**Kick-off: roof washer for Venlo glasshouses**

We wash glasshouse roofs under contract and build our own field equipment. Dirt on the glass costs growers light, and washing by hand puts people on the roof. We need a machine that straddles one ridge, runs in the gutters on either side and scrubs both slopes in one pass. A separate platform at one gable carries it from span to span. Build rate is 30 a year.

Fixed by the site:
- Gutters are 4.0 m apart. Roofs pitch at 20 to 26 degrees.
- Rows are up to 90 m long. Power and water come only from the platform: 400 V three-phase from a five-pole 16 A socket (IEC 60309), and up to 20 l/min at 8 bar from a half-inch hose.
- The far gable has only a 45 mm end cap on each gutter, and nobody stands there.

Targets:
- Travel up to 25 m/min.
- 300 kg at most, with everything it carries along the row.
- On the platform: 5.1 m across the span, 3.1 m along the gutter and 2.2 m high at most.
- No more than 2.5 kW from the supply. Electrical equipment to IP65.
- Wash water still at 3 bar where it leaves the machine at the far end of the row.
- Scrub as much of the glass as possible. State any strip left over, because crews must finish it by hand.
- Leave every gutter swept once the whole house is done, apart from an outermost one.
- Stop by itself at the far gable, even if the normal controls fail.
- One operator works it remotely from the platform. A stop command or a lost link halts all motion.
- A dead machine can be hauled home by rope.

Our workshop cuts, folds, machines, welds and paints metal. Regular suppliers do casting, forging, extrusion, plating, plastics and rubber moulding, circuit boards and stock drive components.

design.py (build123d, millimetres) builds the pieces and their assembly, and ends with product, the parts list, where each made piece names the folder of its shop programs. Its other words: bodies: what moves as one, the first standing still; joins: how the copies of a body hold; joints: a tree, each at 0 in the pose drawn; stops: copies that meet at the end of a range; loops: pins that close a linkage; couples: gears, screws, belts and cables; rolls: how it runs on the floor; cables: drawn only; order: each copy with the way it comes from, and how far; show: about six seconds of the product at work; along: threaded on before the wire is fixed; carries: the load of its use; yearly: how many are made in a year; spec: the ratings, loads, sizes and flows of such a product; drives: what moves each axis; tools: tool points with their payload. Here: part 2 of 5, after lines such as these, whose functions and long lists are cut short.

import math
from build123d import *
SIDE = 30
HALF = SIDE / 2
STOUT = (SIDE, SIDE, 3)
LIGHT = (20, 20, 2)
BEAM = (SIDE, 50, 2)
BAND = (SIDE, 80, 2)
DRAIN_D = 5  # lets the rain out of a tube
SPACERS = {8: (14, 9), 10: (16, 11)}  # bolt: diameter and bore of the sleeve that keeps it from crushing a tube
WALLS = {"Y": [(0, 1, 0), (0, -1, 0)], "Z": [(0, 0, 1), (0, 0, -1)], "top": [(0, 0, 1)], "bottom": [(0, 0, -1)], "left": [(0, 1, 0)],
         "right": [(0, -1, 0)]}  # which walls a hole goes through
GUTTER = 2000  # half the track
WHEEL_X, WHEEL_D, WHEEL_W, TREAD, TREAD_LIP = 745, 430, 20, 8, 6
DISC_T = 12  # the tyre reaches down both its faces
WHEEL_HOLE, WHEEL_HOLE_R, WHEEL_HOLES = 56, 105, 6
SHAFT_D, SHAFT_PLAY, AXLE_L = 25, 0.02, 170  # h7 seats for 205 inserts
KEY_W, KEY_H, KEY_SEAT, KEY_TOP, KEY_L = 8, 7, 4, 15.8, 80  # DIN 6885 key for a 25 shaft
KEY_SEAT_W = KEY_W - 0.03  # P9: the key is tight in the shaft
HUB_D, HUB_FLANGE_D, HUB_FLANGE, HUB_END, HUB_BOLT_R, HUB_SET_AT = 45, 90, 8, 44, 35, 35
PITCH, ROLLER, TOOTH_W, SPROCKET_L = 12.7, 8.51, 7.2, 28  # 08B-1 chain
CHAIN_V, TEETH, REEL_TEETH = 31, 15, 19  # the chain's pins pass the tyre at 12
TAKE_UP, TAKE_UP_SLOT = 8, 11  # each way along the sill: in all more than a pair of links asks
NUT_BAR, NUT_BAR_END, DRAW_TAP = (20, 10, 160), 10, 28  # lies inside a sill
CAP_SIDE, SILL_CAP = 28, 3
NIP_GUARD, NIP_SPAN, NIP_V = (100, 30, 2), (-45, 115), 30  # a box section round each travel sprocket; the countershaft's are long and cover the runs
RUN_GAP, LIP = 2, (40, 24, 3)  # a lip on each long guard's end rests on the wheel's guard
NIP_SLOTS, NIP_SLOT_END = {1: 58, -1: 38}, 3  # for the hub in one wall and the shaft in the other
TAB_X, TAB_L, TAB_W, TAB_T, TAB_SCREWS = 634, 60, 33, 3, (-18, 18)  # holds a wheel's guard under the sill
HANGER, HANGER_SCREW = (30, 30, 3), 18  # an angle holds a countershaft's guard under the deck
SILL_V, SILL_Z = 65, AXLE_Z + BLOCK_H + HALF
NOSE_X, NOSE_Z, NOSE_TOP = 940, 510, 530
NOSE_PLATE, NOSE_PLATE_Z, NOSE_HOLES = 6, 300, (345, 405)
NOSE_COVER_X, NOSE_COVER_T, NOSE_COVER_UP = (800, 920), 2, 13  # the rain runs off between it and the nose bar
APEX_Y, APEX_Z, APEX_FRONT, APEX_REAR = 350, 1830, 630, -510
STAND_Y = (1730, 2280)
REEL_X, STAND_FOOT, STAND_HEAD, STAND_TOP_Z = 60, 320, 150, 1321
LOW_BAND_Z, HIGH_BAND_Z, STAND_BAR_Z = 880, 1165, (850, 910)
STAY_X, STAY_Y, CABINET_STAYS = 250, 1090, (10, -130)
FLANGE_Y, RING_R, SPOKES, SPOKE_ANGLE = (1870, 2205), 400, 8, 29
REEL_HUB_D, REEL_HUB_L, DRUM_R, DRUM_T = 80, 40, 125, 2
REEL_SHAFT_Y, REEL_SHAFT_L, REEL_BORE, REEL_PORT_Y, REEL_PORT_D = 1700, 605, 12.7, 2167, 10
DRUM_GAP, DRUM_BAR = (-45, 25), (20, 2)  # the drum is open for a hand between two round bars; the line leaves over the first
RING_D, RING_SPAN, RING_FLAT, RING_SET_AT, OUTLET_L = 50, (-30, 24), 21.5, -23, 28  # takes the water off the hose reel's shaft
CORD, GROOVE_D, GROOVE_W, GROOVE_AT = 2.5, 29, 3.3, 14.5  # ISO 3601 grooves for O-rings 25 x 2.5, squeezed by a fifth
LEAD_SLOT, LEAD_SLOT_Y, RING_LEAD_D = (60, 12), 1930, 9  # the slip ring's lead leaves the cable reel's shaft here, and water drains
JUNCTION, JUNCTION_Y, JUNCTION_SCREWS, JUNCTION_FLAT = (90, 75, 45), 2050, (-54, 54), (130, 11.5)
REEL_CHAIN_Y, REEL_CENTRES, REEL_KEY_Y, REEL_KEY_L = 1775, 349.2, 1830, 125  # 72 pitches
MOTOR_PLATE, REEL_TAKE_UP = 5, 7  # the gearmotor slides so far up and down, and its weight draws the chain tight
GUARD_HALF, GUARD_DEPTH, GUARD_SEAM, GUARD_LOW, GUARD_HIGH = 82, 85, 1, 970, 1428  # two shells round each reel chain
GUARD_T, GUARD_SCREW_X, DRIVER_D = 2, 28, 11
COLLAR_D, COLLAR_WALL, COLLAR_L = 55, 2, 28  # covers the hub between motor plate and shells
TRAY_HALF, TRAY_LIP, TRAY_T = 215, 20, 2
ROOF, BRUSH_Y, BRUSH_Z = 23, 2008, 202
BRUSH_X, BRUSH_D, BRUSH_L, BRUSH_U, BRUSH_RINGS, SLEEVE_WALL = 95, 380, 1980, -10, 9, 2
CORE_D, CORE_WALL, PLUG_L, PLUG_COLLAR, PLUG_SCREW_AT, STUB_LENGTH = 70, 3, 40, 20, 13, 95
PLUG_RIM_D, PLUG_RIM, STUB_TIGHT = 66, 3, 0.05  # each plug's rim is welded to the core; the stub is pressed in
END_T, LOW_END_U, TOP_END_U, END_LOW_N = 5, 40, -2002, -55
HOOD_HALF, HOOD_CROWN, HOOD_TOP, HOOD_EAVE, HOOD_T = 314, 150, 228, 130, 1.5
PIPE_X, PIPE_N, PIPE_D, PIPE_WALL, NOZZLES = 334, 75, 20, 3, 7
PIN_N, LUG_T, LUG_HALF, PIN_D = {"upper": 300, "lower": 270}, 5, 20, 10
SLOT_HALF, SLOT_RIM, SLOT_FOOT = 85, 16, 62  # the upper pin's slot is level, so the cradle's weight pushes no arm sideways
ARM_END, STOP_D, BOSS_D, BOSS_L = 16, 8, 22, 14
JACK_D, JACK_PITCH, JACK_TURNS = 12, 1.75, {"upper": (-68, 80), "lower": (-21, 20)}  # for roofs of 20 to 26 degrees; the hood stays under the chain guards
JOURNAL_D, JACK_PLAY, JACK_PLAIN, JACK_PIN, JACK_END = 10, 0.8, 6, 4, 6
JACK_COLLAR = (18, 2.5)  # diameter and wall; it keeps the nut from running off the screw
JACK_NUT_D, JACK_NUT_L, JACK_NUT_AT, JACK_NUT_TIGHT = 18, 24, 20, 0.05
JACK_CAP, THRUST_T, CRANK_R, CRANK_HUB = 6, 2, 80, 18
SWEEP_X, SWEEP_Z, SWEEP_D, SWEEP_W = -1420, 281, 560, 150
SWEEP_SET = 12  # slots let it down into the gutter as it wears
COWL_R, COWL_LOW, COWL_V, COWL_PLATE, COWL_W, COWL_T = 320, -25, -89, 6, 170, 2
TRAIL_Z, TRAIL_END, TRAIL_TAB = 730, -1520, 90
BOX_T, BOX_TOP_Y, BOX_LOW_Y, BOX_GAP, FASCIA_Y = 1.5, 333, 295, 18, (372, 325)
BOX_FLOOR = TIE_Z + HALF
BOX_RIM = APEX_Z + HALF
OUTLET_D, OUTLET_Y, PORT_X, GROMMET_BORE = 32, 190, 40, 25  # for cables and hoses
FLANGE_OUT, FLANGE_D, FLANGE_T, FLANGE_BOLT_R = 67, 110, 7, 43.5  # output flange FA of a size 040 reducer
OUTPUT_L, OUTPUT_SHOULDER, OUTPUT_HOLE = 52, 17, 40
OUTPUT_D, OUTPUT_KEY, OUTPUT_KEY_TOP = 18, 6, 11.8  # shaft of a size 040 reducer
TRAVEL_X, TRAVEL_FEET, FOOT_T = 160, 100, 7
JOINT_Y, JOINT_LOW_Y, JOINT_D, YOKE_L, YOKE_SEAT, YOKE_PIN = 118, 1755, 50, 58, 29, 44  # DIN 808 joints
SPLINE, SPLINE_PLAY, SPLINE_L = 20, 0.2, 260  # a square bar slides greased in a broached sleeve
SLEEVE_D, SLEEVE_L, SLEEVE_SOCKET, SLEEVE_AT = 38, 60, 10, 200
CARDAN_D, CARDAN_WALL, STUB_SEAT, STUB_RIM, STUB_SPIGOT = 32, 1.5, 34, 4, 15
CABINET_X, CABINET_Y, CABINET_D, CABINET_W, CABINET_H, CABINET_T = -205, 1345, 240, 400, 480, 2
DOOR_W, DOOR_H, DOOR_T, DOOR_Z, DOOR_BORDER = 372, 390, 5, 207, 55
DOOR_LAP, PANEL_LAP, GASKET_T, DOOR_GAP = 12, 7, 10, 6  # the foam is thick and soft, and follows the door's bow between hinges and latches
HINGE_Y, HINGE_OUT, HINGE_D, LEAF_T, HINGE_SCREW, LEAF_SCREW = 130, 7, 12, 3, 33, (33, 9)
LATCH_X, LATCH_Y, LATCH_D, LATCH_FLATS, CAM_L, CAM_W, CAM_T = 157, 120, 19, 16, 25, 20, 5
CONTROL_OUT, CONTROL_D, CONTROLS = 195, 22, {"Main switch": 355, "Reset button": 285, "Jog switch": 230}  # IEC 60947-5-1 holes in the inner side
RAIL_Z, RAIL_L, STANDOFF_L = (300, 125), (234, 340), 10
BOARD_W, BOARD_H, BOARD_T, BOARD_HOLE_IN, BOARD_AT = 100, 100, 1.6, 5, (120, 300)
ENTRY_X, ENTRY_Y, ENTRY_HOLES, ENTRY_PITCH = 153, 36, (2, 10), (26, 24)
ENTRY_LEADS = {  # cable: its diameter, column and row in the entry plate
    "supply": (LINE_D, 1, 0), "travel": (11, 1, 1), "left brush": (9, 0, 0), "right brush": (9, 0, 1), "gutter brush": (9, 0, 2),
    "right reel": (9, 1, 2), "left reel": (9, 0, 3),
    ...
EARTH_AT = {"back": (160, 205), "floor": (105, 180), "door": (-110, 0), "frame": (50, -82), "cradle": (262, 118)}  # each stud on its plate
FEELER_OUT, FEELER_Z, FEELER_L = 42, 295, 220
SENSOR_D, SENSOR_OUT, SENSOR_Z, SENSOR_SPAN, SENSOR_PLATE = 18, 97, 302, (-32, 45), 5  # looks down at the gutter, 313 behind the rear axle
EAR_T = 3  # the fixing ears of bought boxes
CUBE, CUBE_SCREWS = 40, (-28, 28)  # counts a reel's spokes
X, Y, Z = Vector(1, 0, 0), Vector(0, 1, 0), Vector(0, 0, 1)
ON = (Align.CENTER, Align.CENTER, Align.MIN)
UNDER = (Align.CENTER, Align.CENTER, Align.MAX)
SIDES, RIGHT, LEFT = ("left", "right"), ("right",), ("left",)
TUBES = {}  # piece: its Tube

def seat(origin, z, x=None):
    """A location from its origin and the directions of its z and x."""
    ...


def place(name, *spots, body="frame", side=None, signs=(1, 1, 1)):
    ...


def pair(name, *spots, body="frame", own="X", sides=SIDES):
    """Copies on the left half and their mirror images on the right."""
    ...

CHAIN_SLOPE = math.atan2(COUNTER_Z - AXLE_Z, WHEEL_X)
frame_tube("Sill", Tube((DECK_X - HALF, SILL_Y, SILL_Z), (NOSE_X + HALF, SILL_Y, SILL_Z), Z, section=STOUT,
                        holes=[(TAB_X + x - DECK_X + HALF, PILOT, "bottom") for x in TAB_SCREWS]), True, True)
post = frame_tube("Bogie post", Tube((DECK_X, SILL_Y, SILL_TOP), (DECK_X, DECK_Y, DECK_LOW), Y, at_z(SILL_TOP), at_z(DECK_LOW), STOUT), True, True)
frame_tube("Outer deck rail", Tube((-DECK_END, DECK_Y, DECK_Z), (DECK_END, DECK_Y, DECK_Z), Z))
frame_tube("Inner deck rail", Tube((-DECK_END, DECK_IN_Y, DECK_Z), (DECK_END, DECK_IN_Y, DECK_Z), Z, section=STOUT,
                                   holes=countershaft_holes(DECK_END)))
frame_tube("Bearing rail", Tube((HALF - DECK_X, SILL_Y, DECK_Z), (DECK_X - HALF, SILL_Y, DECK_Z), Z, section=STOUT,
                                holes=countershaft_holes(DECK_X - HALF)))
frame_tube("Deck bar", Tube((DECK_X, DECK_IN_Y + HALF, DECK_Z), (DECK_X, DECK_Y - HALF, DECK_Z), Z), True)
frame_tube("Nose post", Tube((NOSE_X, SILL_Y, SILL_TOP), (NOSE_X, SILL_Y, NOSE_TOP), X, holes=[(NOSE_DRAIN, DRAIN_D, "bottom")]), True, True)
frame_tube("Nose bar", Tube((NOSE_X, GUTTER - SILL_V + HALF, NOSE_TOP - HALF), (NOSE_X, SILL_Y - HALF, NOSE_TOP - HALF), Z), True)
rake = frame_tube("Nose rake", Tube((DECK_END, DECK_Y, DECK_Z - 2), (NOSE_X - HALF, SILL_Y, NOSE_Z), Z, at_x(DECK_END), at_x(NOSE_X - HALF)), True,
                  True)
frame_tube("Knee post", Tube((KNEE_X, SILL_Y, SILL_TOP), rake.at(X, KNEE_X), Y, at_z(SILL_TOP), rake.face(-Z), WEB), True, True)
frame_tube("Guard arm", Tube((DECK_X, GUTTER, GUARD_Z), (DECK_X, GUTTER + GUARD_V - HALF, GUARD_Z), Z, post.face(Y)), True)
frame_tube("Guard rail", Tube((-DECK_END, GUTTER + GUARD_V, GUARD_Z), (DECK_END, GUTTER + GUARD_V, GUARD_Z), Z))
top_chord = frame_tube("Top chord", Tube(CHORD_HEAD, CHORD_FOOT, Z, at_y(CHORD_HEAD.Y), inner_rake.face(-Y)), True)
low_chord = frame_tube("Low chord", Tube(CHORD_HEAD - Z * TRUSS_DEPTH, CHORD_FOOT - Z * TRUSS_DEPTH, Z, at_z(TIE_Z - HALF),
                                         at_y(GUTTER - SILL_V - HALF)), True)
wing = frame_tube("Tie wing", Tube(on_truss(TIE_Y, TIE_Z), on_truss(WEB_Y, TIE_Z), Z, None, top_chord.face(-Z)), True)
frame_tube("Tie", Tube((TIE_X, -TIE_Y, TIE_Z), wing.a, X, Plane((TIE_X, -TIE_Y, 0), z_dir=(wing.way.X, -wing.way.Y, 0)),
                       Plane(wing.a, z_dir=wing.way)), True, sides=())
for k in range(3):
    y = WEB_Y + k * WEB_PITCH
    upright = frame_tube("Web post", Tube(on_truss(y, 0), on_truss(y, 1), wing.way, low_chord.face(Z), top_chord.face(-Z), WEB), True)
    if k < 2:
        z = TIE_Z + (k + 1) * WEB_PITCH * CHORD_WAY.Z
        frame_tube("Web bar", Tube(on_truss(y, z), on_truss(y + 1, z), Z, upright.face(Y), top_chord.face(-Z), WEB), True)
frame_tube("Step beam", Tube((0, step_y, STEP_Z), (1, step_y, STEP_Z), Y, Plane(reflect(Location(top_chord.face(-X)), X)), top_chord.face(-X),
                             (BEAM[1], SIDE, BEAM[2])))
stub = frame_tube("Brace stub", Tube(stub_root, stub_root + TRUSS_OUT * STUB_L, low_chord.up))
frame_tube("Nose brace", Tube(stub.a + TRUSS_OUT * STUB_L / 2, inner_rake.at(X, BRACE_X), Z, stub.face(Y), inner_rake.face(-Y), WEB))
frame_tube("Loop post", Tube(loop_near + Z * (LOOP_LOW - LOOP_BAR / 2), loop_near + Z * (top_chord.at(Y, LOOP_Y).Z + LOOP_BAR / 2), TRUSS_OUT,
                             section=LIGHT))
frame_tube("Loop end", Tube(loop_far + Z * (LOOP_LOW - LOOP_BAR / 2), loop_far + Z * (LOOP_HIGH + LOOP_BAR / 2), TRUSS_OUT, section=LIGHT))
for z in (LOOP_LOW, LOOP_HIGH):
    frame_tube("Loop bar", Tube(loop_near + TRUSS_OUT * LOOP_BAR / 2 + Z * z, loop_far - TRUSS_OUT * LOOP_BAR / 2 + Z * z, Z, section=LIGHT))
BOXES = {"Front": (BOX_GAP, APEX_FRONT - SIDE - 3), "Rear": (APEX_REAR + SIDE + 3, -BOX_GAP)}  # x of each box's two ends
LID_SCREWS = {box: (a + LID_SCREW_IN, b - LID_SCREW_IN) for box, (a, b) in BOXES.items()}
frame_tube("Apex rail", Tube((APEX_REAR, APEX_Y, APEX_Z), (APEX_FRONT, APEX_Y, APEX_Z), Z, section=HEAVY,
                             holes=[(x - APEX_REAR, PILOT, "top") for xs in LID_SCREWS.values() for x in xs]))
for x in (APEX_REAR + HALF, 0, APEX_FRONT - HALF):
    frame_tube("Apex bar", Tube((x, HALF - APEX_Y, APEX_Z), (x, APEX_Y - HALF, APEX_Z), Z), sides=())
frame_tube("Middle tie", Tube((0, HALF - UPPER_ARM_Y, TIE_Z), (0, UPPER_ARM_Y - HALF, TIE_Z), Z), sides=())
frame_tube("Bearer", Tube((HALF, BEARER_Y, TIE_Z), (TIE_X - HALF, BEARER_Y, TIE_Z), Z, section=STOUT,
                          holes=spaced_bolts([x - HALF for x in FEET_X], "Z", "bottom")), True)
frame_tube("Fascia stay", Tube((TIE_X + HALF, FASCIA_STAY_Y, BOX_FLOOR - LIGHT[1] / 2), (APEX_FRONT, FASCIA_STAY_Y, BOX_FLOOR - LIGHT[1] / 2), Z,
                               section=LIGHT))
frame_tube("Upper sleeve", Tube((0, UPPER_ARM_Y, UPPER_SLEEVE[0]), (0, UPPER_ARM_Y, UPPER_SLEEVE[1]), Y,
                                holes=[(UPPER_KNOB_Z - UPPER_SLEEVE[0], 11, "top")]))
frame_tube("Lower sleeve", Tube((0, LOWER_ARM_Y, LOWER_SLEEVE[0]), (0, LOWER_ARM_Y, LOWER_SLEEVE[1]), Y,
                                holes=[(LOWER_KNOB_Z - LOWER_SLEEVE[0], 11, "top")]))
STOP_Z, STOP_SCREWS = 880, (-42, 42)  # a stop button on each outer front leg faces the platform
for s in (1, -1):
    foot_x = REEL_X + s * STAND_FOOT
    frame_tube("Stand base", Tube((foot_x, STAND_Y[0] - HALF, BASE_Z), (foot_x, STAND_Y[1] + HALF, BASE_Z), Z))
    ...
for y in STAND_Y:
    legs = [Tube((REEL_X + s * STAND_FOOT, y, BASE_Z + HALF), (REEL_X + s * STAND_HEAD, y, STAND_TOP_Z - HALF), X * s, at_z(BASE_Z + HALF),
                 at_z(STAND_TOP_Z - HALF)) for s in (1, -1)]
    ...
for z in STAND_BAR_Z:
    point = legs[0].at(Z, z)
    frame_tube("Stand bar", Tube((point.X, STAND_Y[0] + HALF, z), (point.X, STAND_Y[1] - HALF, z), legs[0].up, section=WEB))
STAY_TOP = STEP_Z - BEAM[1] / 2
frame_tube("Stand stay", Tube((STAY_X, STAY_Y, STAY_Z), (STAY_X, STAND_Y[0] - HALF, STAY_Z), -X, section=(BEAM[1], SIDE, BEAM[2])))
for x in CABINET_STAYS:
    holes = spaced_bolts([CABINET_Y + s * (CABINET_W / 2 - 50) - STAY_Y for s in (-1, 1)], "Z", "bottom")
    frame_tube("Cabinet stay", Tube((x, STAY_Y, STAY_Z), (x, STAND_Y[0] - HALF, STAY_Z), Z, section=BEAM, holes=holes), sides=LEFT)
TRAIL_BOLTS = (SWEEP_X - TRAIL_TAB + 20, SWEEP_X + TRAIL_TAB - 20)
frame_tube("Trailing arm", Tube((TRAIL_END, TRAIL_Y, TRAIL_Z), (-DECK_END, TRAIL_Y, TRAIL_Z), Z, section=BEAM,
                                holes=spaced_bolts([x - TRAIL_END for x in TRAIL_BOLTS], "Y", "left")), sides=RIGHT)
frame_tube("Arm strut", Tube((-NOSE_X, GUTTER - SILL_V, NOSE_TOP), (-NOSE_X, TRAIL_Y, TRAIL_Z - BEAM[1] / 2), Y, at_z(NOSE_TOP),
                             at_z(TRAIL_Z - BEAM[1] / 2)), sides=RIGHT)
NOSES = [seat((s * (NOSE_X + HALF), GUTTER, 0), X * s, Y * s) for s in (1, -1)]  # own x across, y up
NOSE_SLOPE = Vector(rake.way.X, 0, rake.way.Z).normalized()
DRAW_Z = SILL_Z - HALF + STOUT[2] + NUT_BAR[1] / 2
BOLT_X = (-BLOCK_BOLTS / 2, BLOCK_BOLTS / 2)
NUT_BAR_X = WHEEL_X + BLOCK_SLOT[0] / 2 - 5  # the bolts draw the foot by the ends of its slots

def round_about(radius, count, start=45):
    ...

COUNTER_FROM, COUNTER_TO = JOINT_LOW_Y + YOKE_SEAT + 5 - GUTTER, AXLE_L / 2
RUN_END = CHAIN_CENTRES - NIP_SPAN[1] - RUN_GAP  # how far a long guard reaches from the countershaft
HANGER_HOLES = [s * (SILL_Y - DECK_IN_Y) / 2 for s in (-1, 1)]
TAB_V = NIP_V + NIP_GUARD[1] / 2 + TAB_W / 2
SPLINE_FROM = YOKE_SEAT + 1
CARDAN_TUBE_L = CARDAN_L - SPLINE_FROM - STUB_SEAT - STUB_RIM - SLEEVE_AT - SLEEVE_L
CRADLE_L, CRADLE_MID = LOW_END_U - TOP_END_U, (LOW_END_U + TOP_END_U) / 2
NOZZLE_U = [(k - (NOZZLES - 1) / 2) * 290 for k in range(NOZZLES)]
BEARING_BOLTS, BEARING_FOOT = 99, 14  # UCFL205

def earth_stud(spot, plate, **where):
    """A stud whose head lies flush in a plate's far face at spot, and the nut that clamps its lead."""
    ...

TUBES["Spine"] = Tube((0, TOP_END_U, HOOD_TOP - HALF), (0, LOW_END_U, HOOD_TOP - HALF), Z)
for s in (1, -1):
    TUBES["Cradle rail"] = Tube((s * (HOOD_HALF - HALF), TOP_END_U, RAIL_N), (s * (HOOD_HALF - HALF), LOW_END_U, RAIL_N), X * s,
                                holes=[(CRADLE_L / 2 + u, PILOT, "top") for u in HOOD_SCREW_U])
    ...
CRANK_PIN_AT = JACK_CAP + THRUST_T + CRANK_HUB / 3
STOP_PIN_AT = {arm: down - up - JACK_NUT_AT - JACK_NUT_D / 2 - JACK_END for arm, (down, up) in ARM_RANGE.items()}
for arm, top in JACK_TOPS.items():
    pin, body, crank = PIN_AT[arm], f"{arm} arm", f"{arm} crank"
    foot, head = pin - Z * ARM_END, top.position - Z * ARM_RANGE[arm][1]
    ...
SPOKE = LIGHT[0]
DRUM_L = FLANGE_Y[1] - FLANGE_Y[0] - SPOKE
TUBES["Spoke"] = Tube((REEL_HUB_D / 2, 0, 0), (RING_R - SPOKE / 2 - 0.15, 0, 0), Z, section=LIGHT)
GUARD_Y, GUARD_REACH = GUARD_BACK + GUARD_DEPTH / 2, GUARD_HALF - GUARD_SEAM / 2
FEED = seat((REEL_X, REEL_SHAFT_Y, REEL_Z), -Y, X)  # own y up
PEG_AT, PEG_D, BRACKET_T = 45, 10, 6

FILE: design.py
for side, unit in (("left", "Slip ring"), ("right", "Rotary union")):
    pair(unit, FEED, body="feed", sides=(side,))
    pair(f"{unit} rotor", FEED, body="reel", sides=(side,))
LINE_ENDS = {"left": ("Supply plug", 60, 130), "right": ("Hose coupling", 34, 70)}  # parked on the trays: diameter and length
PARK_X, PARK_Y, TRAY_TOP = -30, 2020, LOW_BAND_Z + BAND[1] / 2 + TRAY_T
for side, (name, d, _) in LINE_ENDS.items():
    pair(name, seat((PARK_X, PARK_Y, TRAY_TOP + d / 2), Y, X), sides=(side,))


# ---------------------------------------------------------------- Layout of boxes, cabinet and sensors

BOX_OUTLETS = {"Front": [(400, OUTLET_Y)],
               "Rear": [(x - TRAVEL_X, s * OUTLET_Y) for x in (-PORT_X, PORT_X) for s in (1, -1)] + [(-TRAVEL_X, -OUTLET_Y - 55), (-330, OUTLET_Y)]}
for box, (a, b) in BOXES.items():
    place("Grommet", *(Pos(x, y, BOX_FLOOR) for x, y in BOX_OUTLETS[box]))
    place(f"{box} trough", Pos((a + b) / 2, 0, BOX_FLOOR) * Rot(0, 0, 90))
    place(f"{box} lid", Pos((a + b) / 2, 0, BOX_RIM + BOX_T))
    pair("Tapping screw 4.8x13", *(Pos(x, APEX_Y, BOX_RIM + 2 * BOX_T) for x in LID_SCREWS[box]))
    place("Box end", *(seat((x, 0, BOX_FLOOR), X, Y) for x in (a + 2, b - 2 - BOX_T)))
place("Fascia", seat((APEX_FRONT, 0, BOX_FLOOR), X, Y))
VALVE = Pos(-TRAVEL_X, 0, BOX_FLOOR + BOX_T)
place("Water valve", VALVE)

CABINET = Pos(CABINET_X, CABINET_Y, STAY_TOP)  # the middle of the back's lower edge
BACK = CABINET * seat((0, 0, 0), X, Y)  # own x across, y up, z out of the door
FRONT = BACK * Pos(0, DOOR_Z, CABINET_D)
HINGES = [seat((-DOOR_W / 2 - HINGE_OUT, s * HINGE_Y, DOOR_T + LEAF_T / 2), Y, X) for s in (-1, 1)]  # on the door; own y toward the cabinet
HINGE_HIGH = DOOR_GAP + DOOR_T + LEAF_T / 2
HINGE_SCREWS = [(hinge.position.X, hinge.position.Y + s * HINGE_SCREW) for hinge in HINGES for s in (-1, 1)]
LEAF_SCREWS = [(hinge.position.X + LEAF_SCREW[0], hinge.position.Y + s * LEAF_SCREW[1]) for hinge in HINGES for s in (-1, 1)]
LATCHES = {"lower latch": Pos(LATCH_X, -LATCH_Y, DOOR_T), "upper latch": Pos(LATCH_X, LATCH_Y, DOOR_T)}
GRIP = DOOR_T + DOOR_GAP + CABINET_T
CABINET_BOLTS = [(x - CABINET_X, s * (CABINET_W / 2 - 50)) for x in CABINET_STAYS for s in (-1, 1)]  # bedded in sealant
LAMP_AT = (CABINET_D - 60, -95)
AERIAL_AT, AERIAL_D = (60, 120), 12
RAIL_Y = (-53, 0)
RAIL_HOLES = {length: (12 - length / 2, 0, length / 2 - 12) for length in RAIL_L}
RAIL_STUDS = [(y + along, z) for y, z, length in zip(RAIL_Y, RAIL_Z, RAIL_L) for along in RAIL_HOLES[length]]
BOARD_HOLES = [(s * (BOARD_W / 2 - BOARD_HOLE_IN), t * (BOARD_H / 2 - BOARD_HOLE_IN)) for s in (-1, 1) for t in (-1, 1)]
STANDOFFS = [(BOARD_AT[0] + x, BOARD_AT[1] + y) for x, y in BOARD_HOLES]
ROOF_Z = CABINET_T + CABINET_H
place("Cabinet floor", CABINET)
place("Cabinet shell", BACK * Pos(0, CABINET_T + CABINET_H / 2, 0))
place("Cabinet front", FRONT)
place("Cabinet roof", CABINET * Pos(0, 0, ROOF_Z))
place("Door gasket", FRONT * Pos(0, 0, CABINET_T))
DOOR = FRONT * Pos(0, 0, CABINET_T + DOOR_GAP)
place("Door", DOOR, body="left door")
place("Door panel", DOOR * Pos(0, 0, -CABINET_T), body="left door")
place("Hinge base", *(DOOR * hinge for hinge in HINGES))
place("Hinge leaf", *(DOOR * hinge for hinge in HINGES), body="left door")
for sheet, thickness, holes, body in ((FRONT, CABINET_T, HINGE_SCREWS, "frame"), (DOOR, DOOR_T, LEAF_SCREWS, "left door")):
    place("Blind nut M5", *(sheet * Pos(x, y, 0) * Rot(180, 0, 0) for x, y in holes), body=body)
    place("Cap screw M5x12", *(sheet * Pos(x, y, thickness + LEAF_T) for x, y in holes), body=body)
for latch, spot in LATCHES.items():
    place("Latch housing", DOOR * spot, body="left door")
    place("Latch nut", DOOR * spot * Pos(0, 0, -DOOR_T) * Rot(180, 0, 0), body="left door")
    place("Latch spindle", DOOR * spot, body=latch)
    place("Latch cam", DOOR * spot * Pos(0, 0, -GRIP - CAM_T), body=latch)
    place("Cap screw M5x12", DOOR * spot * Pos(0, 0, -GRIP - CAM_T) * Rot(180, 0, 0), body=latch)
CONTROL_SEATS = {name: seat((-CABINET_W / 2, z, CONTROL_OUT), -X, Z) for name, z in CONTROLS.items()}
for name, spot in CONTROL_SEATS.items():
    place(name, BACK * spot)
    place("Switch block" if name == "Main switch" else "Contact block", BACK * spot * Pos(0, 0, -CABINET_T) * Rot(180, 0, 0))
place("Aerial", CABINET * Pos(*AERIAL_AT, ROOF_Z + CABINET_T))
place("Aerial nut", CABINET * Pos(*AERIAL_AT, ROOF_Z) * Rot(180, 0, 0))
for name in ("Stay spacer", "Cap screw M8x65"):
    place(name, *(CABINET * Pos(x, y, -BEAM[1]) * Rot(180, 0, 0) for x, y in CABINET_BOLTS))
place("Lock nut M8", *(CABINET * Pos(x, y, CABINET_T) for x, y in CABINET_BOLTS))
place("Cable entry", CABINET * Pos(ENTRY_X, ENTRY_Y, 0))
BACK_STUD, FLOOR_STUD = BACK * Pos(*EARTH_AT["back"]), CABINET * seat((*EARTH_AT["floor"], CABINET_T), -Z, X)
DOOR_STUD = DOOR * seat((*EARTH_AT["door"], 0), -Z, X)
for stud, body in ((BACK_STUD, "frame"), (FLOOR_STUD, "frame"), (DOOR_STUD, "door")):
    earth_stud(stud, CABINET_T, sides=LEFT, body=body)
place("Signal lamp", CABINET * Pos(*LAMP_AT, ROOF_Z + CABINET_T))
place("Lamp nut", CABINET * Pos(*LAMP_AT, ROOF_Z) * Rot(180, 0, 0))
place("Standoff", *(BACK * Pos(x, y, 0) for x, y in STANDOFFS))
place("Pan screw M3x5", *(BACK * Pos(x, y, STANDOFF_L + BOARD_T) for x, y in STANDOFFS))
place("Rail stud", *(BACK * Pos(x, y, 0) for x, y in RAIL_STUDS))
place("Rail nut", *(BACK * Pos(x, y, CABINET_T + 1) for x, y in RAIL_STUDS))
place("Short rail", BACK * Pos(RAIL_Y[0], RAIL_Z[0], CABINET_T))
place("Long rail", BACK * Pos(RAIL_Y[1], RAIL_Z[1], CABINET_T))
place("Controller board", BACK * Pos(*BOARD_AT, STANDOFF_L))
RAIL_H = 7.5  # top-hat rail EN 60715, 35 x 7.5
SWITCHGEAR = {  # width, height, depth; rail; places along it
    "Main breaker": ((54, 85, 70), 0, (-141,)),
    "Safety relay": ((22.5, 100, 112), 0, (-101,)),
    "Limit relay": ((22.5, 100, 112), 0, (-77,)),
    "Power supply": ((32, 90, 102), 0, (-48,)),
    "Main contactor": ((45, 77, 86), 0, (-8,)),
    "Radio receiver": ((45, 100, 112), 0, (39,)),
    "Inverter": ((72, 142, 130), 1, (-132,)),
    "Motor starter": ((22.5, 99, 114), 1, (-82, -59, -36, -13, 10)),
    "Terminal row": ((144, 70, 50), 1, (96,)),
}
for name, (_, rail, places) in SWITCHGEAR.items():
    place(name, *(BACK * Pos(x, RAIL_Z[rail], CABINET_T + RAIL_H) for x in places))

FEELERS = {body: nose * Pos(0, FEELER_Z, NOSE_PLATE) for body, nose in zip(("feeler", "gable feeler"), NOSES)}
SWITCH_D = 39
for (body, spot), name in zip(FEELERS.items(), ("Feeler rod", "Gable rod")):
    pair("End switch", spot)
    pair(name, spot, body=body)
    pair("Cap screw M5x45", *(spot * Pos(0, z - FEELER_Z, SWITCH_D) for z in NOSE_HOLES))
PAD_T, PAD_SCREWS = 12, [(s * 42, 420) for s in (-1, 1)]
pair("Splash pad", NOSES[1] * Pos(0, 0, NOSE_PLATE), sides=RIGHT)
for name, lift in (("End washer", 0), ("Cap screw M5x20", 2)):
    pair(name, *(NOSES[1] * Pos(x, z, NOSE_PLATE + PAD_T + lift) for x, z in PAD_SCREWS), sides=RIGHT)
SENSOR = NOSES[1] * seat((0, SENSOR_Z, NOSE_PLATE + SENSOR_OUT), Y, X)  # own y toward the nose plate
pair("Sensor bracket", SENSOR)
pair("Gable sensor", SENSOR)
pair("Sensor nut", SENSOR * Pos(0, 0, SENSOR_PLATE), SENSOR * Rot(180, 0, 0))
CUBE_AT = seat((REEL_X, STAND_Y[1] - HALF, HIGH_BAND_Z), -Y, X)  # own y up
pair("Reel sensor", CUBE_AT)
pair("Tapping screw 4.8x13", *(CUBE_AT * Pos(x, 0, EAR_T) for x in CUBE_SCREWS))
STOP_LEG = TUBES["Stop leg"]
STOP_AT = seat(STOP_LEG.at(Z, STOP_Z) + STOP_LEG.up * HALF, STOP_LEG.up, STOP_LEG.way)  # own y inboard
pair("Stop button", STOP_AT)
pair("Tapping screw 4.8x13", *(STOP_AT * Pos(x, 0, EAR_T) for x in STOP_SCREWS))


# ---------------------------------------------------------------- Sawn tubes

def sawn(name):
    tube = TUBES[name]
    width, height, wall = tube.section
    hand = -1 if name.endswith(" B") else 1
    with BuildPart() as part:
        with BuildSketch(Plane.YZ.offset(-2 * height)):
            Rectangle(width, height)
            if wall:
                Rectangle(width - 2 * wall, height - 2 * wall, mode=Mode.SUBTRACT)
        extrude(amount=tube.length + 4 * height)
        for x, (mitre, bevel), keep in zip((0, tube.length), tube.cuts, (Keep.TOP, Keep.BOTTOM)):
            split(bisect_by=Plane((x, 0, 0), z_dir=(1, -hand * math.tan(math.radians(mitre)), -math.tan(math.radians(bevel)))), keep=keep)
        for x, d, walls in tube.holes:
            with Locations(*(seat((x, 0, 0), way) for way in WALLS[walls])):
                Cylinder(d / 2, height, align=ON, mode=Mode.SUBTRACT)
    return part.part


SILL_SLOTS = [NUT_BAR_X + x - TUBES["Sill"].a.X for x in BOLT_X]


def make_sill():
    with BuildPart() as sill:
        add(sawn("Sill"))
        with BuildSketch():
            with Locations(*((x, 0) for x in SILL_SLOTS)):
                SlotCenterToCenter(2 * TAKE_UP, TAKE_UP_SLOT)
        extrude(amount=-SIDE, mode=Mode.SUBTRACT)
    return sill.part


def make_bogie_post():
    return sawn("Bogie post")


def make_outer_deck_rail():
    return sawn("Outer deck rail")


def make_inner_deck_rail():
    return sawn("Inner deck rail")


def make_bearing_rail():
    return sawn("Bearing rail")


def make_deck_bar():
    return sawn("Deck bar")


def make_nose_post():
    return sawn("Nose post")


def make_nose_bar():
    return sawn("Nose bar")


def make_nose_rake_a():
    return sawn("Nose rake A")


def make_nose_rake_b():
    return sawn("Nose rake B")


def make_knee_post_a():
    return sawn("Knee post A")


def make_knee_post_b():
    return sawn("Knee post B")


def make_guard_arm():
    return sawn("Guard arm")


def make_guard_rail():
    return sawn("Guard rail")


def make_top_chord_a():
    return sawn("Top chord A")


def make_top_chord_b():
    return sawn("Top chord B")


def make_low_chord_a():
    return sawn("Low chord A")


def make_low_chord_b():
    return sawn("Low chord B")


def make_tie_wing():
    return sawn("Tie wing")


def make_tie():
    return sawn("Tie")


def make_web_post():
    return sawn("Web post")


def make_web_bar():
    return sawn("Web bar")


def make_step_beam():
    return sawn("Step beam")


def make_brace_stub():
    return sawn("Brace stub")


def make_nose_brace_a():
    return sawn("Nose brace A")


def make_nose_brace_b():
    return sawn("Nose brace B")


def make_loop_post():
    return sawn("Loop post")


def make_loop_end():
    return sawn("Loop end")


def make_loop_bar():
    return sawn("Loop bar")


def make_apex_rail():
    return sawn("Apex rail")


def make_apex_bar():
    return sawn("Apex bar")


def make_middle_tie():
    return sawn("Middle tie")


def make_bearer():
    return sawn("Bearer")


def make_fascia_stay():
    return sawn("Fascia stay")


def make_upper_sleeve():
    return sawn("Upper sleeve")


def make_lower_sleeve():
    return sawn("Lower sleeve")


def make_stand_base():
    return sawn("Stand base")


def make_front_strut():
    return sawn("Front strut")


def make_rear_strut():
    return sawn("Rear strut")


def make_stand_leg():
    return sawn("Stand leg")


def make_stop_leg():
    return sawn("Stop leg")


def make_low_band():
    return sawn("Low band")


def make_guard_top():
    return sawn("Guard top")


def make_guard_band():
    return sawn("Guard band")


def make_stand_top():
    return sawn("Stand top")


def make_high_band():
    return sawn("High band")


def make_stand_bar():
    return sawn("Stand bar")


def make_stand_stay():
    return sawn("Stand stay")


def make_cabinet_stay():
    return sawn("Cabinet stay")


def make_trailing_arm():
    return sawn("Trailing arm")


def make_arm_strut():
    return sawn("Arm strut")


def make_spine():
    return sawn("Spine")


def make_cradle_rail():
    return sawn("Cradle rail")


def make_upper_arm():
    return sawn("Upper arm")


def make_lower_arm():
    return sawn("Lower arm")


def make_spoke():
    return sawn("Spoke")


NUT_BAR_SPAN = (BOLT_X[0] - NUT_BAR_END, BOLT_X[0] - NUT_BAR_END + NUT_BAR[2])


def make_nut_bar():
    with BuildPart() as bar:
        with BuildSketch(Plane.YZ.offset(NUT_BAR_SPAN[0])):
            Rectangle(*NUT_BAR[:2])
        extrude(amount=NUT_BAR[2])
        with Locations(*((x, 0) for x in BOLT_X)):
            Hole(5)  # M10
        add(rod(6, X * NUT_BAR_SPAN[1], -X, DRAW_TAP), mode=Mode.SUBTRACT)  # M6
    return bar.part


def chain_box(end):
    width, height, wall = NIP_GUARD
    with BuildPart() as guard:
        with BuildSketch(Plane.YZ.offset(NIP_SPAN[0])):
            Rectangle(width, height)
            Rectangle(width - 2 * wall, height - 2 * wall, mode=Mode.SUBTRACT)
        extrude(amount=end - NIP_SPAN[0])
        for side, slot in NIP_SLOTS.items():
            with BuildSketch():
                SlotCenterPoint((NIP_SPAN[0], 0), (NIP_SLOT_END, 0), slot)
            extrude(amount=side * height, mode=Mode.SUBTRACT)
    return guard.part


def make_nip_guard():
    return chain_box(NIP_SPAN[1])


def make_run_guard():
    return chain_box(RUN_END)


def make_guard_hanger():
    width, height, wall = HANGER
    with BuildPart() as hanger:
        with BuildSketch():
            short = height - wall * math.tan(CHAIN_SLOPE)  # the leg's end is cut to the guard's slope
            Polygon((0, 0), (width, 0), (width, wall), (wall, wall), (wall, height), (0, short), align=None)
        extrude(amount=HANGER_HOLES[1] + HALF, both=True)
        add([rod(5.5, (HANGER_SCREW, 0, z), Y, wall) for z in HANGER_HOLES], mode=Mode.SUBTRACT)
    return hanger.part


CARDAN_PIN = YOKE_PIN - SPLINE_FROM
DRAIN_AT = CARDAN_TUBE_L - STUB_SPIGOT - 4  # lets the rain out of the tube's low end


def make_cardan_bar():
    with BuildPart() as bar:
        Box(SPLINE, SPLINE, SPLINE_L, align=ON)
        add(radial(STOP_D, SPLINE, 2 * SPLINE, CARDAN_PIN, X), mode=Mode.SUBTRACT)
    return bar.part


def make_cardan_tube():
    with BuildPart() as tube:  # drawn precision tube EN 10305, with no bead inside
        Cylinder(CARDAN_D / 2, CARDAN_TUBE_L, align=ON)
        Hole(CARDAN_D / 2 - CARDAN_WALL)
        add(radial(DRAIN_D, CARDAN_D, 2 * CARDAN_D, DRAIN_AT, X), mode=Mode.SUBTRACT)
    return tube.part

def make_jack_collar():
    d, wall = JACK_COLLAR
    with BuildPart() as collar:
        Cylinder(d / 2, 2 * JACK_END)
        Hole(d / 2 - wall)
        add(radial(JACK_PIN, d, 2 * d, 0, X), mode=Mode.SUBTRACT)
    return collar.part


def make_drum_bar():
    d, wall = DRUM_BAR
    with BuildPart() as bar:  # its weld to the drum is dressed smooth
        Cylinder(d / 2, DRUM_L)
        Hole(d / 2 - wall)
    return bar.part


PORT_D, PORT_PITCH, PORT_DEPTH, JET_D = 16, 1.5, 15, 5  # M16 x 1.5 water ports, made tight with thread sealant
FITTING_L, PIPE_TAP = 25, 24  # a pipe's fittings reach through the end plates
SPACER_SIZES = {  # diameter, bore, length
    "Arm spacer": (*SPACERS[8], BEAM[0] - BEAM[2]),
    "Stay spacer": (*SPACERS[8], BEAM[1] - BEAM[2]),
    "Bearer spacer": (*SPACERS[8], SIDE - STOUT[2]),
    "Block spacer": (*SPACERS[10], SIDE - STOUT[2]),
}


def spacer(name):
    d, bore, length = SPACER_SIZES[name]
    with BuildPart() as sleeve:  # from the bolt's head or nut to the tube's far wall
        Cylinder(d / 2, length, align=UNDER)
        Hole(bore / 2)
    return sleeve.part


def make_arm_spacer():
    return spacer("Arm spacer")


def make_stay_spacer():
    return spacer("Stay spacer")


def make_bearer_spacer():
    return spacer("Bearer spacer")


def make_block_spacer():
    return spacer("Block spacer")


def make_hub_collar():
    with BuildPart() as collar:
        Cylinder(COLLAR_D / 2, COLLAR_L, align=ON)
        Hole(COLLAR_D / 2 - COLLAR_WALL)
    return collar.part


def make_spray_pipe():
    with BuildPart() as pipe:  # sawn to fit between the welded end plates
        Cylinder(PIPE_D / 2, CRADLE_L)
        Cylinder(PIPE_D / 2 - PIPE_WALL, CRADLE_L, mode=Mode.SUBTRACT)
        with Locations(*((0, 0, s * (CRADLE_L - PIPE_TAP) / 2) for s in (1, -1))):
            Cylinder(PORT_D / 2, PIPE_TAP, mode=Mode.SUBTRACT)
        with Locations(*(seat((0, 0, u), X) for u in NOZZLE_U)):
            Cylinder(JET_D / 2, PIPE_D, align=ON, mode=Mode.SUBTRACT)
    return pipe.part


def make_roller_core():
    with BuildPart() as core:
        with Locations((0, 0, PLUG_RIM)):
            Cylinder(CORE_D / 2, BRUSH_L - 2 * PLUG_RIM, align=ON)
        Cylinder(CORE_D / 2 - CORE_WALL, BRUSH_L, align=ON, mode=Mode.SUBTRACT)
        with Locations(*(seat((0, 0, z), Y) for z in (PLUG_SCREW_AT, BRUSH_L - PLUG_SCREW_AT))):
            Cylinder(3.3, 2 * CORE_D, mode=Mode.SUBTRACT)
        add(radial(6.6, CORE_D, CORE_D, PLUG_SCREW_AT, -X), mode=Mode.SUBTRACT)  # for the set screw
    return core.part


def make_reel_ring():
    with BuildPart() as ring:  # its butt weld is dressed flush and not drawn
        with BuildSketch(Plane.XZ):
            with Locations((RING_R, 0)):
                Rectangle(SPOKE, SPOKE)
                Rectangle(SPOKE - 2 * LIGHT[2], SPOKE - 2 * LIGHT[2], mode=Mode.SUBTRACT)
        revolve(axis=Axis.Z)
    return ring.part


# ---------------------------------------------------------------- Turned pieces

SEAT_R, PLUG_R, LEAD = (SHAFT_D - SHAFT_PLAY) / 2, CORE_D / 2 - CORE_WALL - 0.2, 1
HUB_FROM, PILOT_R = SPROCKET_L - TOOTH_W / 2 - CHAIN_V, HUB_D / 2 - 0.05
STUB_R, SPIGOT_R, JOURNAL_R = (SHAFT_D + STUB_TIGHT) / 2, CARDAN_D / 2 - CARDAN_WALL - 0.1, JOURNAL_D / 2 - 0.02
STUB_END, JACK_TOP = STUB_SEAT + STUB_RIM + STUB_SPIGOT, JACK_CAP + THRUST_T + CRANK_HUB
SOCKET_D, RING_BORE = CARDAN_D + 0.2, SHAFT_D + 0.05
TAP_M6 = 14  # depth of thread under an M6 x 16


def bar_outline(radius, start, end, edge=LEAD):
    return [(0, start), (radius - edge, start), (radius, start + edge), (radius, end - edge), (radius - edge, end), (0, end)]


PLUG = [(0, 0), (PLUG_RIM_D / 2, 0), (PLUG_RIM_D / 2, PLUG_RIM), (PLUG_R, PLUG_RIM), (PLUG_R, PLUG_L - LEAD), (PLUG_R - LEAD, PLUG_L), (0, PLUG_L)]
OUTLINES = {  # radius and length along the axis, from one end round the outside to the other
    "Axle": bar_outline(SEAT_R, -AXLE_L / 2, AXLE_L / 2),
    "Countershaft": bar_outline(SEAT_R, COUNTER_FROM, COUNTER_TO),
    "Wheel hub": [(0, HUB_FROM), (PILOT_R - LEAD, HUB_FROM), (PILOT_R, HUB_FROM + LEAD), (PILOT_R, DISC_T / 2), (HUB_FLANGE_D / 2, DISC_T / 2),
                  (HUB_FLANGE_D / 2, DISC_T / 2 + HUB_FLANGE),
                  (HUB_D / 2, DISC_T / 2 + HUB_FLANGE), (HUB_D / 2, HUB_END - LEAD), (HUB_D / 2 - LEAD, HUB_END), (0, HUB_END)],
    "Reel hub": [(0, -SPOKE / 2 - 4), (REEL_HUB_D / 2, -SPOKE / 2 - 4), (REEL_HUB_D / 2, SPOKE / 2 + 4), (HUB_D / 2, SPOKE / 2 + 4),
                 (HUB_D / 2, REEL_HUB_L - SPOKE / 2 - LEAD), (HUB_D / 2 - LEAD, REEL_HUB_L - SPOKE / 2), (0, REEL_HUB_L - SPOKE / 2)],
    "Drive plug": PLUG,
    "Stub plug": [(radius, -z) for radius, z in PLUG[::-1]],
    "Roller stub": bar_outline(STUB_R, -PLUG_L, 0)[:3] + [(STUB_R, 0), (SEAT_R, 0)] + bar_outline(SEAT_R, 0, STUB_LENGTH)[3:],
    "Cardan sleeve": bar_outline(SLEEVE_D / 2, 0, SLEEVE_L + SLEEVE_SOCKET),
    "Cardan stub": [*bar_outline(SEAT_R, 0, STUB_SEAT)[:3], (SEAT_R, STUB_SEAT), (CARDAN_D / 2, STUB_SEAT), (CARDAN_D / 2, STUB_SEAT + STUB_RIM),
                    (SPIGOT_R, STUB_SEAT + STUB_RIM), *bar_outline(SPIGOT_R, 0, STUB_END)[3:]],
    "Port ring": bar_outline(RING_D / 2, *RING_SPAN),
    "Jack nut": bar_outline((JACK_NUT_D + JACK_NUT_TIGHT) / 2, -JACK_NUT_L / 2, JACK_NUT_L / 2, 0.4),
    **{f"{arm.capitalize()} jack screw": [*bar_outline(JACK_D / 2, pin - JACK_END, 0)[:3], (JACK_D / 2, -JACK_PLAY), (JOURNAL_R, -JACK_PLAY),
                                          *bar_outline(JOURNAL_R, 0, JACK_TOP)[3:]] for arm, pin in STOP_PIN_AT.items()},
    "Clamp boss": [(0, 0), (BOSS_D / 2, 0), (BOSS_D / 2, BOSS_L - LEAD), (BOSS_D / 2 - LEAD, BOSS_L), (0, BOSS_L)],
}


def turned(name, bore=0):
    with BuildPart() as part:
        with BuildSketch(Plane.XZ):
            Polygon(*OUTLINES[name], align=None)
        revolve(axis=Axis.Z)
        if bore:
            Hole(bore / 2)
            chamfer([e for e in part.edges().filter_by(GeomType.CIRCLE) if abs(e.radius - bore / 2) < 0.01], 0.5)
    return part.part


def key_seat(length, at=0, width=KEY_SEAT_W):
    """What the end mill takes out of a shaft for a key, on its +x side."""
    with BuildPart(mode=Mode.PRIVATE) as seat_cut:
        with BuildSketch(Plane((SHAFT_D / 2 - KEY_SEAT, 0, at), Z, X)):
            SlotOverall(length, width)
        extrude(amount=KEY_H)
    return seat_cut.part


def keyway(top=KEY_TOP, width=KEY_W):
    """What the broach takes out of a bore, on its +x side."""
    return Solid.make_box(top, width, 400, Plane((0, -width / 2, -200)))


def radial(d, start, length, z, toward):
    """A hole that runs from radius `start` toward the axis."""
    return Solid.make_cylinder(d / 2, length, Plane(toward * start + Z * z, z_dir=-toward))


def make_axle():
    with BuildPart() as axle:
        add(turned("Axle"))
        add(key_seat(KEY_L), mode=Mode.SUBTRACT)
    return axle.part


def make_countershaft():
    with BuildPart() as shaft:
        add(turned("Countershaft"))
        add(key_seat(KEY_L), mode=Mode.SUBTRACT)
        add(radial(STOP_D, SHAFT_D, 2 * SHAFT_D, JOINT_LOW_Y + YOKE_PIN - GUTTER, X), mode=Mode.SUBTRACT)
    return shaft.part


def hollow_shaft():
    with BuildPart() as shaft:  # ground tube; the water or the slip ring's lead runs through it
        Cylinder(SEAT_R, REEL_SHAFT_L, align=ON)
        Hole(REEL_BORE / 2)
        with Locations((0, 0, PORT_DEPTH / 2), (0, 0, REEL_SHAFT_L - PORT_DEPTH / 2)):
            Cylinder(PORT_D / 2, PORT_DEPTH, mode=Mode.SUBTRACT)
        add(key_seat(REEL_KEY_L, REEL_KEY_Y - REEL_SHAFT_Y), mode=Mode.SUBTRACT)
    return shaft.part


def make_reel_shaft():
    with BuildPart() as shaft:
        add(hollow_shaft())
        add(radial(REEL_PORT_D, SHAFT_D / 2, SHAFT_D / 2, REEL_PORT_Y - REEL_SHAFT_Y, X), mode=Mode.SUBTRACT)
    return shaft.part


def make_cable_shaft():
    (length, flat), box = JUNCTION_FLAT, JUNCTION_Y - REEL_SHAFT_Y
    with BuildPart() as shaft:
        add(hollow_shaft())
        with BuildSketch(Plane((0, 0, LEAD_SLOT_Y - REEL_SHAFT_Y), Z, X)):
            SlotOverall(*LEAD_SLOT)
        with BuildSketch(Plane((flat, 0, box), Z, X)):
            Rectangle(length, SHAFT_D)
        extrude(amount=SHAFT_D, mode=Mode.SUBTRACT)
        add([radial(5, flat, flat, box + z, X) for z in JUNCTION_SCREWS], mode=Mode.SUBTRACT)  # M5
    return shaft.part


def make_port_ring():
    with BuildPart() as ring:
        add(turned("Port ring", RING_BORE))
        with Locations((0, 0, -GROOVE_AT), (0, 0, GROOVE_AT)):
            Cylinder(GROOVE_D / 2, GROOVE_W, mode=Mode.SUBTRACT)
        split(bisect_by=Plane.YZ.offset(RING_FLAT), keep=Keep.BOTTOM)
        add([radial(PORT_D, RING_FLAT, RING_FLAT, 0, X), radial(6, RING_FLAT, RING_FLAT, RING_SET_AT, X)], mode=Mode.SUBTRACT)
    return ring.part


def make_cardan_sleeve():
    with BuildPart() as sleeve:
        add(turned("Cardan sleeve"))
        with Locations((0, 0, SLEEVE_L)):
            Cylinder(SOCKET_D / 2, SLEEVE_SOCKET, align=ON, mode=Mode.SUBTRACT)
        chamfer(sleeve.faces().sort_by(Axis.Z)[-1].inner_wires()[0].edges(), 0.5)
        Box(SPLINE + SPLINE_PLAY, SPLINE + SPLINE_PLAY, SLEEVE_L, align=ON, mode=Mode.SUBTRACT)
    return sleeve.part


def make_cardan_stub():
    with BuildPart() as stub:
        add(turned("Cardan stub"))
        add(radial(STOP_D, SHAFT_D, 2 * SHAFT_D, CARDAN_PIN, X), mode=Mode.SUBTRACT)
    return stub.part


def jack_screw(arm):
    with BuildPart() as screw:
        add(turned(f"{arm.capitalize()} jack screw"))
        add([radial(JACK_PIN, JACK_D, 2 * JACK_D, z, X) for z in (CRANK_PIN_AT, STOP_PIN_AT[arm])], mode=Mode.SUBTRACT)
    return screw.part


def make_upper_jack_screw():
    return jack_screw("upper")


def make_lower_jack_screw():
    return jack_screw("lower")


def make_jack_nut():
    with BuildPart() as nut:  # a barrel nut across the arm
        add(turned("Jack nut"))
        add(radial(JACK_D, JACK_NUT_D, 2 * JACK_NUT_D, 0, Y), mode=Mode.SUBTRACT)
    return nut.part


def make_wheel_hub():
    with BuildPart() as hub:
        add(turned("Wheel hub", SHAFT_D))
        add(keyway(), mode=Mode.SUBTRACT)
        with Locations(*round_about(HUB_BOLT_R, 4)):
            Hole(4.5)
        add(radial(6, HUB_D / 2, HUB_D / 2, HUB_SET_AT, -X), mode=Mode.SUBTRACT)
    return hub.part


def make_reel_hub():
    with BuildPart() as hub:
        add(turned("Reel hub", SHAFT_D))
        add(keyway(), mode=Mode.SUBTRACT)
        add(radial(6, HUB_D / 2, HUB_D / 2, REEL_HUB_L - SPOKE, -X), mode=Mode.SUBTRACT)
    return hub.part


def make_drive_plug():
    with BuildPart() as plug:
        add(turned("Drive plug", OUTPUT_D))
        add(keyway(OUTPUT_KEY_TOP, OUTPUT_KEY), mode=Mode.SUBTRACT)
        add([radial(6, PLUG_R, TAP_M6 + 1, PLUG_SCREW_AT, Y * s) for s in (1, -1)], mode=Mode.SUBTRACT)
        add(radial(6, PLUG_R, PLUG_R, PLUG_SCREW_AT, -X), mode=Mode.SUBTRACT)
    return plug.part


def make_stub_plug():
    with BuildPart() as plug:
        add(turned("Stub plug", SHAFT_D))
        add([radial(6, PLUG_R, TAP_M6 + 1, -PLUG_SCREW_AT, Y * s) for s in (1, -1)], mode=Mode.SUBTRACT)
    return plug.part


def make_roller_stub():
    return turned("Roller stub")


def make_clamp_boss():
    with BuildPart() as boss:
        add(turned("Clamp boss"))
        Hole(5)  # M10
    return boss.part


# ---------------------------------------------------------------- Flat pieces

def plate(thickness, outline, holes=(), windows=(), corner=3, middle=False):
    """A cut plate on z = 0. outline: (width, height), or corners; holes: (x, y, d); windows: (x, y, width, height, corner radius)."""
    with BuildPart() as part:
        with BuildSketch() as flat:
            if isinstance(outline, tuple):
                Rectangle(*outline)
            else:
                Polygon(*outline, align=None)
            fillet(flat.vertices(), corner)
            for x, y, d in holes:
                with Locations((x, y)):
                    Circle(d / 2, mode=Mode.SUBTRACT)
            for x, y, width, height, radius in windows:
                with Locations((x, y)):
                    RectangleRounded(width, height, radius, mode=Mode.SUBTRACT)
        extrude(amount=thickness / 2 if middle else thickness, both=middle)
    return part.part


def both_sides(half):
    """Corners from the bottom up on +x, and back down on -x."""
    return half + [(-x, y) for x, y in half[::-1]]


def motor_holes(x=0, y=0):
    return [(x, y, OUTPUT_HOLE)] + [(x + p.position.X, y + p.position.Y, 9) for p in round_about(FLANGE_BOLT_R, 4)]


def make_wheel_disc():
    with BuildPart() as disc:
        Cylinder(WHEEL_D / 2 - TREAD, DISC_T)
        Hole(HUB_D / 2 + 0.25)
        with PolarLocations(WHEEL_HOLE_R, WHEEL_HOLES, 30):
            Hole(WHEEL_HOLE / 2)
        with Locations(*round_about(HUB_BOLT_R, 4)):
            Hole(4)  # M8
    return disc.part


def make_tread():
    rim = WHEEL_D / 2 - TREAD
    with BuildPart() as tread:  # endless, and vulcanised round the disc's edge
        Cylinder(WHEEL_D / 2, WHEEL_W)
        Hole(rim - TREAD_LIP)
        fillet(tread.edges().filter_by(GeomType.CIRCLE), 2)
        Cylinder(rim, DISC_T, mode=Mode.SUBTRACT)
    return tread.part


NOSE_TAPS = [(0, z) for z in NOSE_HOLES] + PAD_SCREWS  # M5


def make_nose_plate():
    return plate(NOSE_PLATE, both_sides([(SILL_V + HALF - 5, NOSE_PLATE_Z), (SILL_V + HALF - 5, NOSE_TOP - 5)]), [(x, z, 5) for x, z in NOSE_TAPS])


def make_nose_cover():
    inside = HALF / rake.across.Y + 0.1
    return plate(NOSE_COVER_T, both_sides([(rake.at(X, x).Y - GUTTER - inside, (x - NOSE_COVER_X[0]) / NOSE_SLOPE.X) for x in NOSE_COVER_X]))


def make_sill_cap():
    return plate(SILL_CAP, (CAP_SIDE, CAP_SIDE), [(0, DRAW_Z - SILL_Z, 6.6)], corner=1)


def make_sleeve_cap():
    return plate(JACK_CAP, (CAP_SIDE, CAP_SIDE), [(0, 0, JOURNAL_D + 0.2)], corner=1)


def make_guard_tab():
    return plate(TAB_T, (TAB_L, TAB_W), [(x, SILL_V - TAB_V, 5.5) for x in TAB_SCREWS])


def make_guard_lip():
    return plate(LIP[2], LIP[:2])


def make_sensor_bracket():
    eye, inner, outer = SENSOR_D, -SWITCH_W / 2 - 6, -SILL_V + 10  # its arm passes the switch on the side without the rod
    outline = [(outer, -eye), (eye, -eye), (eye, eye), (inner, eye), (inner, SENSOR_OUT), (outer, SENSOR_OUT)]
    return plate(SENSOR_PLATE, outline, [(0, 0, SENSOR_D + 0.5)], corner=2)


def make_splash_pad():
    low, slot = NOSE_PLATE_Z + 12, SWITCH_W / 2 + 1  # it straddles the end switch
    return plate(PAD_T, both_sides([(slot, FEELER_Z + SWITCH_TOP + 20), (slot, low), (SILL_V, low), (SILL_V, NOSE_TOP - 15)]),
                 [(x, z, 5.5) for x, z in PAD_SCREWS], corner=8)


def make_motor_plate():
    slots = [(x, y, d, d + 2 * REEL_TAKE_UP, d / 2 - 0.1) for x, y, d in [(0, 0, OUTPUT_HOLE - 10)] + motor_holes()[1:]]
    return plate(MOTOR_PLATE, (140, 256), [(*EARTH_AT["frame"], 6)], slots)


def make_torque_bracket():
    peg, jaw = REEL_SHAFT_Y - PEG_AT - STAND_Y[0] + HALF, PEG_D / 2 + 0.5
    with BuildPart() as bracket:  # the peg of the union or slip ring lies loose in this fork, so the shaft's runout strains nothing
        with Locations((0, 0, -BRACKET_T)):
            add(plate(BRACKET_T, both_sides([(jaw, peg + 12), (jaw, peg - 15), (20, peg - 15), (20, 0)]), corner=1))
    return bracket.part


END_CROWN = [(PIPE_X + 20, PIPE_N - 26), (PIPE_X + 20, PIPE_N + 24), (HOOD_HALF + 5, HOOD_EAVE + 4), (HOOD_CROWN + 2, HOOD_TOP + 5)]
PIPE_HOLES = [(s * PIPE_X, PIPE_N, PORT_D + 0.4) for s in (1, -1)]


def make_lower_end_plate():
    notch = [(BRUSH_X - 20, END_LOW_N), (BRUSH_X - 20, 20), (BRUSH_X + 20, 20), (BRUSH_X + 20, END_LOW_N)]  # the roller's stub comes up through it
    outline = notch + both_sides([(HOOD_HALF - 14, END_LOW_N)] + END_CROWN)
    return plate(END_T, outline, PIPE_HOLES + [(BRUSH_X + s * BEARING_BOLTS / 2, 0, 15) for s in (1, -1)], corner=6, middle=True)


def make_upper_end_plate():
    outline = [(BRUSH_X - 50, -65), (BRUSH_X + 50, -65)] + both_sides(END_CROWN)
    return plate(END_T, outline, PIPE_HOLES + motor_holes(BRUSH_X) + [(*EARTH_AT["cradle"], 6)], corner=6, middle=True)


LUG_FOOT = {arm: HOOD_TOP - SIDE + 5 - n for arm, n in PIN_N.items()}


def make_pivot_lug():
    return plate(LUG_T, both_sides([(LUG_HALF, LUG_FOOT["lower"]), (LUG_HALF, LUG_HALF)]), [(0, 0, PIN_D + 0.5)], corner=8, middle=True)


def make_slotted_lug():
    head = [Vector(s * (SLOT_HALF + SLOT_RIM), t * SLOT_RIM).rotate(Axis.Z, ROOF) for s, t in ((1, -1), (1, 1), (-1, 1), (-1, -1))]
    with BuildPart() as lug:
        with BuildSketch() as flat:
            Polygon((-SLOT_FOOT, LUG_FOOT["upper"]), (SLOT_FOOT, LUG_FOOT["upper"]), *head, align=None)
            fillet(flat.vertices(), 8)
            SlotCenterToCenter(2 * SLOT_HALF, PIN_D + 0.5, rotation=ROOF, mode=Mode.SUBTRACT)
        extrude(amount=LUG_T / 2, both=True)
    return lug.part


def make_cowl_plate():
    top = TRAIL_Z - SWEEP_Z
    with BuildPart() as part:
        with BuildSketch():
            Circle(COWL_R + 3)
            split(bisect_by=Plane.YZ.offset(COWL_LOW - 25))
            with Locations((top / 2, 0)):
                RectangleRounded(top + 40 + 2 * SWEEP_SET, 2 * TRAIL_TAB, 8)
            for x, y, d in motor_holes():
                with Locations((x, y)):
                    Circle(d / 2, mode=Mode.SUBTRACT)
            with Locations(*((top, x - SWEEP_X) for x in TRAIL_BOLTS)):
                SlotCenterToCenter(2 * SWEEP_SET, 9, mode=Mode.SUBTRACT)
        extrude(amount=COWL_PLATE)
    return part.part


def make_box_end():
    height, inside = BOX_RIM - BOX_FLOOR, BOX_T + 0.2
    return plate(BOX_T, both_sides([(BOX_LOW_Y - inside + 0.2, BOX_T + 0.05), (BOX_TOP_Y - inside, height)]))


def make_guard_end():
    return plate(GUARD_T, (GUARD_REACH, GUARD_DEPTH))


def make_fascia():
    return plate(2, both_sides([(FASCIA_Y[1], -LIGHT[1]), (FASCIA_Y[0], BOX_RIM - BOX_FLOOR + 2 * BOX_T)]))


def lid(box, start, end):
    middle = sum(BOXES[box]) / 2
    half = APEX_Y + HALF - 1
    outline = [(start - middle, -half), (end - middle, -half), (end - middle, half), (start - middle, half)]
    return plate(BOX_T, outline, [(x - middle, s * APEX_Y, 5.5) for x in LID_SCREWS[box] for s in (1, -1)])


def make_front_lid():
    return lid("Front", BOX_GAP, APEX_FRONT - 1)


def make_rear_lid():
    return lid("Rear", APEX_REAR, -BOX_GAP)


ENTRY_SIZE = tuple((n - 1) * pitch + 30 for n, pitch in zip(ENTRY_HOLES, ENTRY_PITCH))
ENTRY_AT = {name: tuple((k - (n - 1) / 2) * pitch for k, n, pitch in zip(hole, ENTRY_HOLES, ENTRY_PITCH)) for name, (_, *hole) in ENTRY_LEADS.items()}
OPENING = (DOOR_W - 2 * DOOR_LAP, DOOR_H - 2 * DOOR_LAP)


def make_cabinet_floor():
    half = CABINET_W / 2
    outline = [(0, -half), (CABINET_D + CABINET_T, -half), (CABINET_D + CABINET_T, half), (0, half)]
    return plate(CABINET_T, outline, [(x, y, 9) for x, y in CABINET_BOLTS] + [(*EARTH_AT["floor"], 6)], [(ENTRY_X, ENTRY_Y, *ENTRY_SIZE, 6)],
                 corner=2)


def make_cabinet_roof():
    half = CABINET_W / 2 + 8
    return plate(CABINET_T, [(-8, -half), (CABINET_D + 25, -half), (CABINET_D + 25, half), (-8, half)],
                 [(*LAMP_AT, 20.5), (*AERIAL_AT, AERIAL_D + 0.5)])


def make_cabinet_front():
    outline = both_sides([(CABINET_W / 2, CABINET_T - DOOR_Z), (CABINET_W / 2, ROOF_Z - DOOR_Z)])
    return plate(CABINET_T, outline, [(x, y, 6.4) for x, y in HINGE_SCREWS], [(0, 0, *OPENING, 8)], corner=1)


def make_door_gasket():
    return plate(GASKET_T, (DOOR_W - 2, DOOR_H - 2), windows=[(0, 0, OPENING[0] + 2, OPENING[1] + 2, 8)], corner=8)


DOOR_WINDOW = (DOOR_W - 2 * DOOR_BORDER, DOOR_H - 2 * DOOR_BORDER)


def make_door():
    with BuildPart() as door:
        add(plate(DOOR_T, (DOOR_W, DOOR_H), [(x, y, 6.4) for x, y in LEAF_SCREWS], [(0, 0, *DOOR_WINDOW, 4)], corner=8))
        with BuildSketch(*LATCHES.values()):
            Circle(LATCH_D / 2 + 0.1)
            Rectangle(2 * LATCH_D, LATCH_FLATS + 0.2, mode=Mode.INTERSECT)
        extrude(amount=-DOOR_T, mode=Mode.SUBTRACT)
    return door.part


def make_door_panel():
    return plate(CABINET_T, tuple(size + 2 * PANEL_LAP for size in DOOR_WINDOW), [(*EARTH_AT["door"], 6)])


def make_controller_board():
    return plate(BOARD_T, (BOARD_W, BOARD_H), [(x, y, 3.2) for x, y in BOARD_HOLES], corner=2)
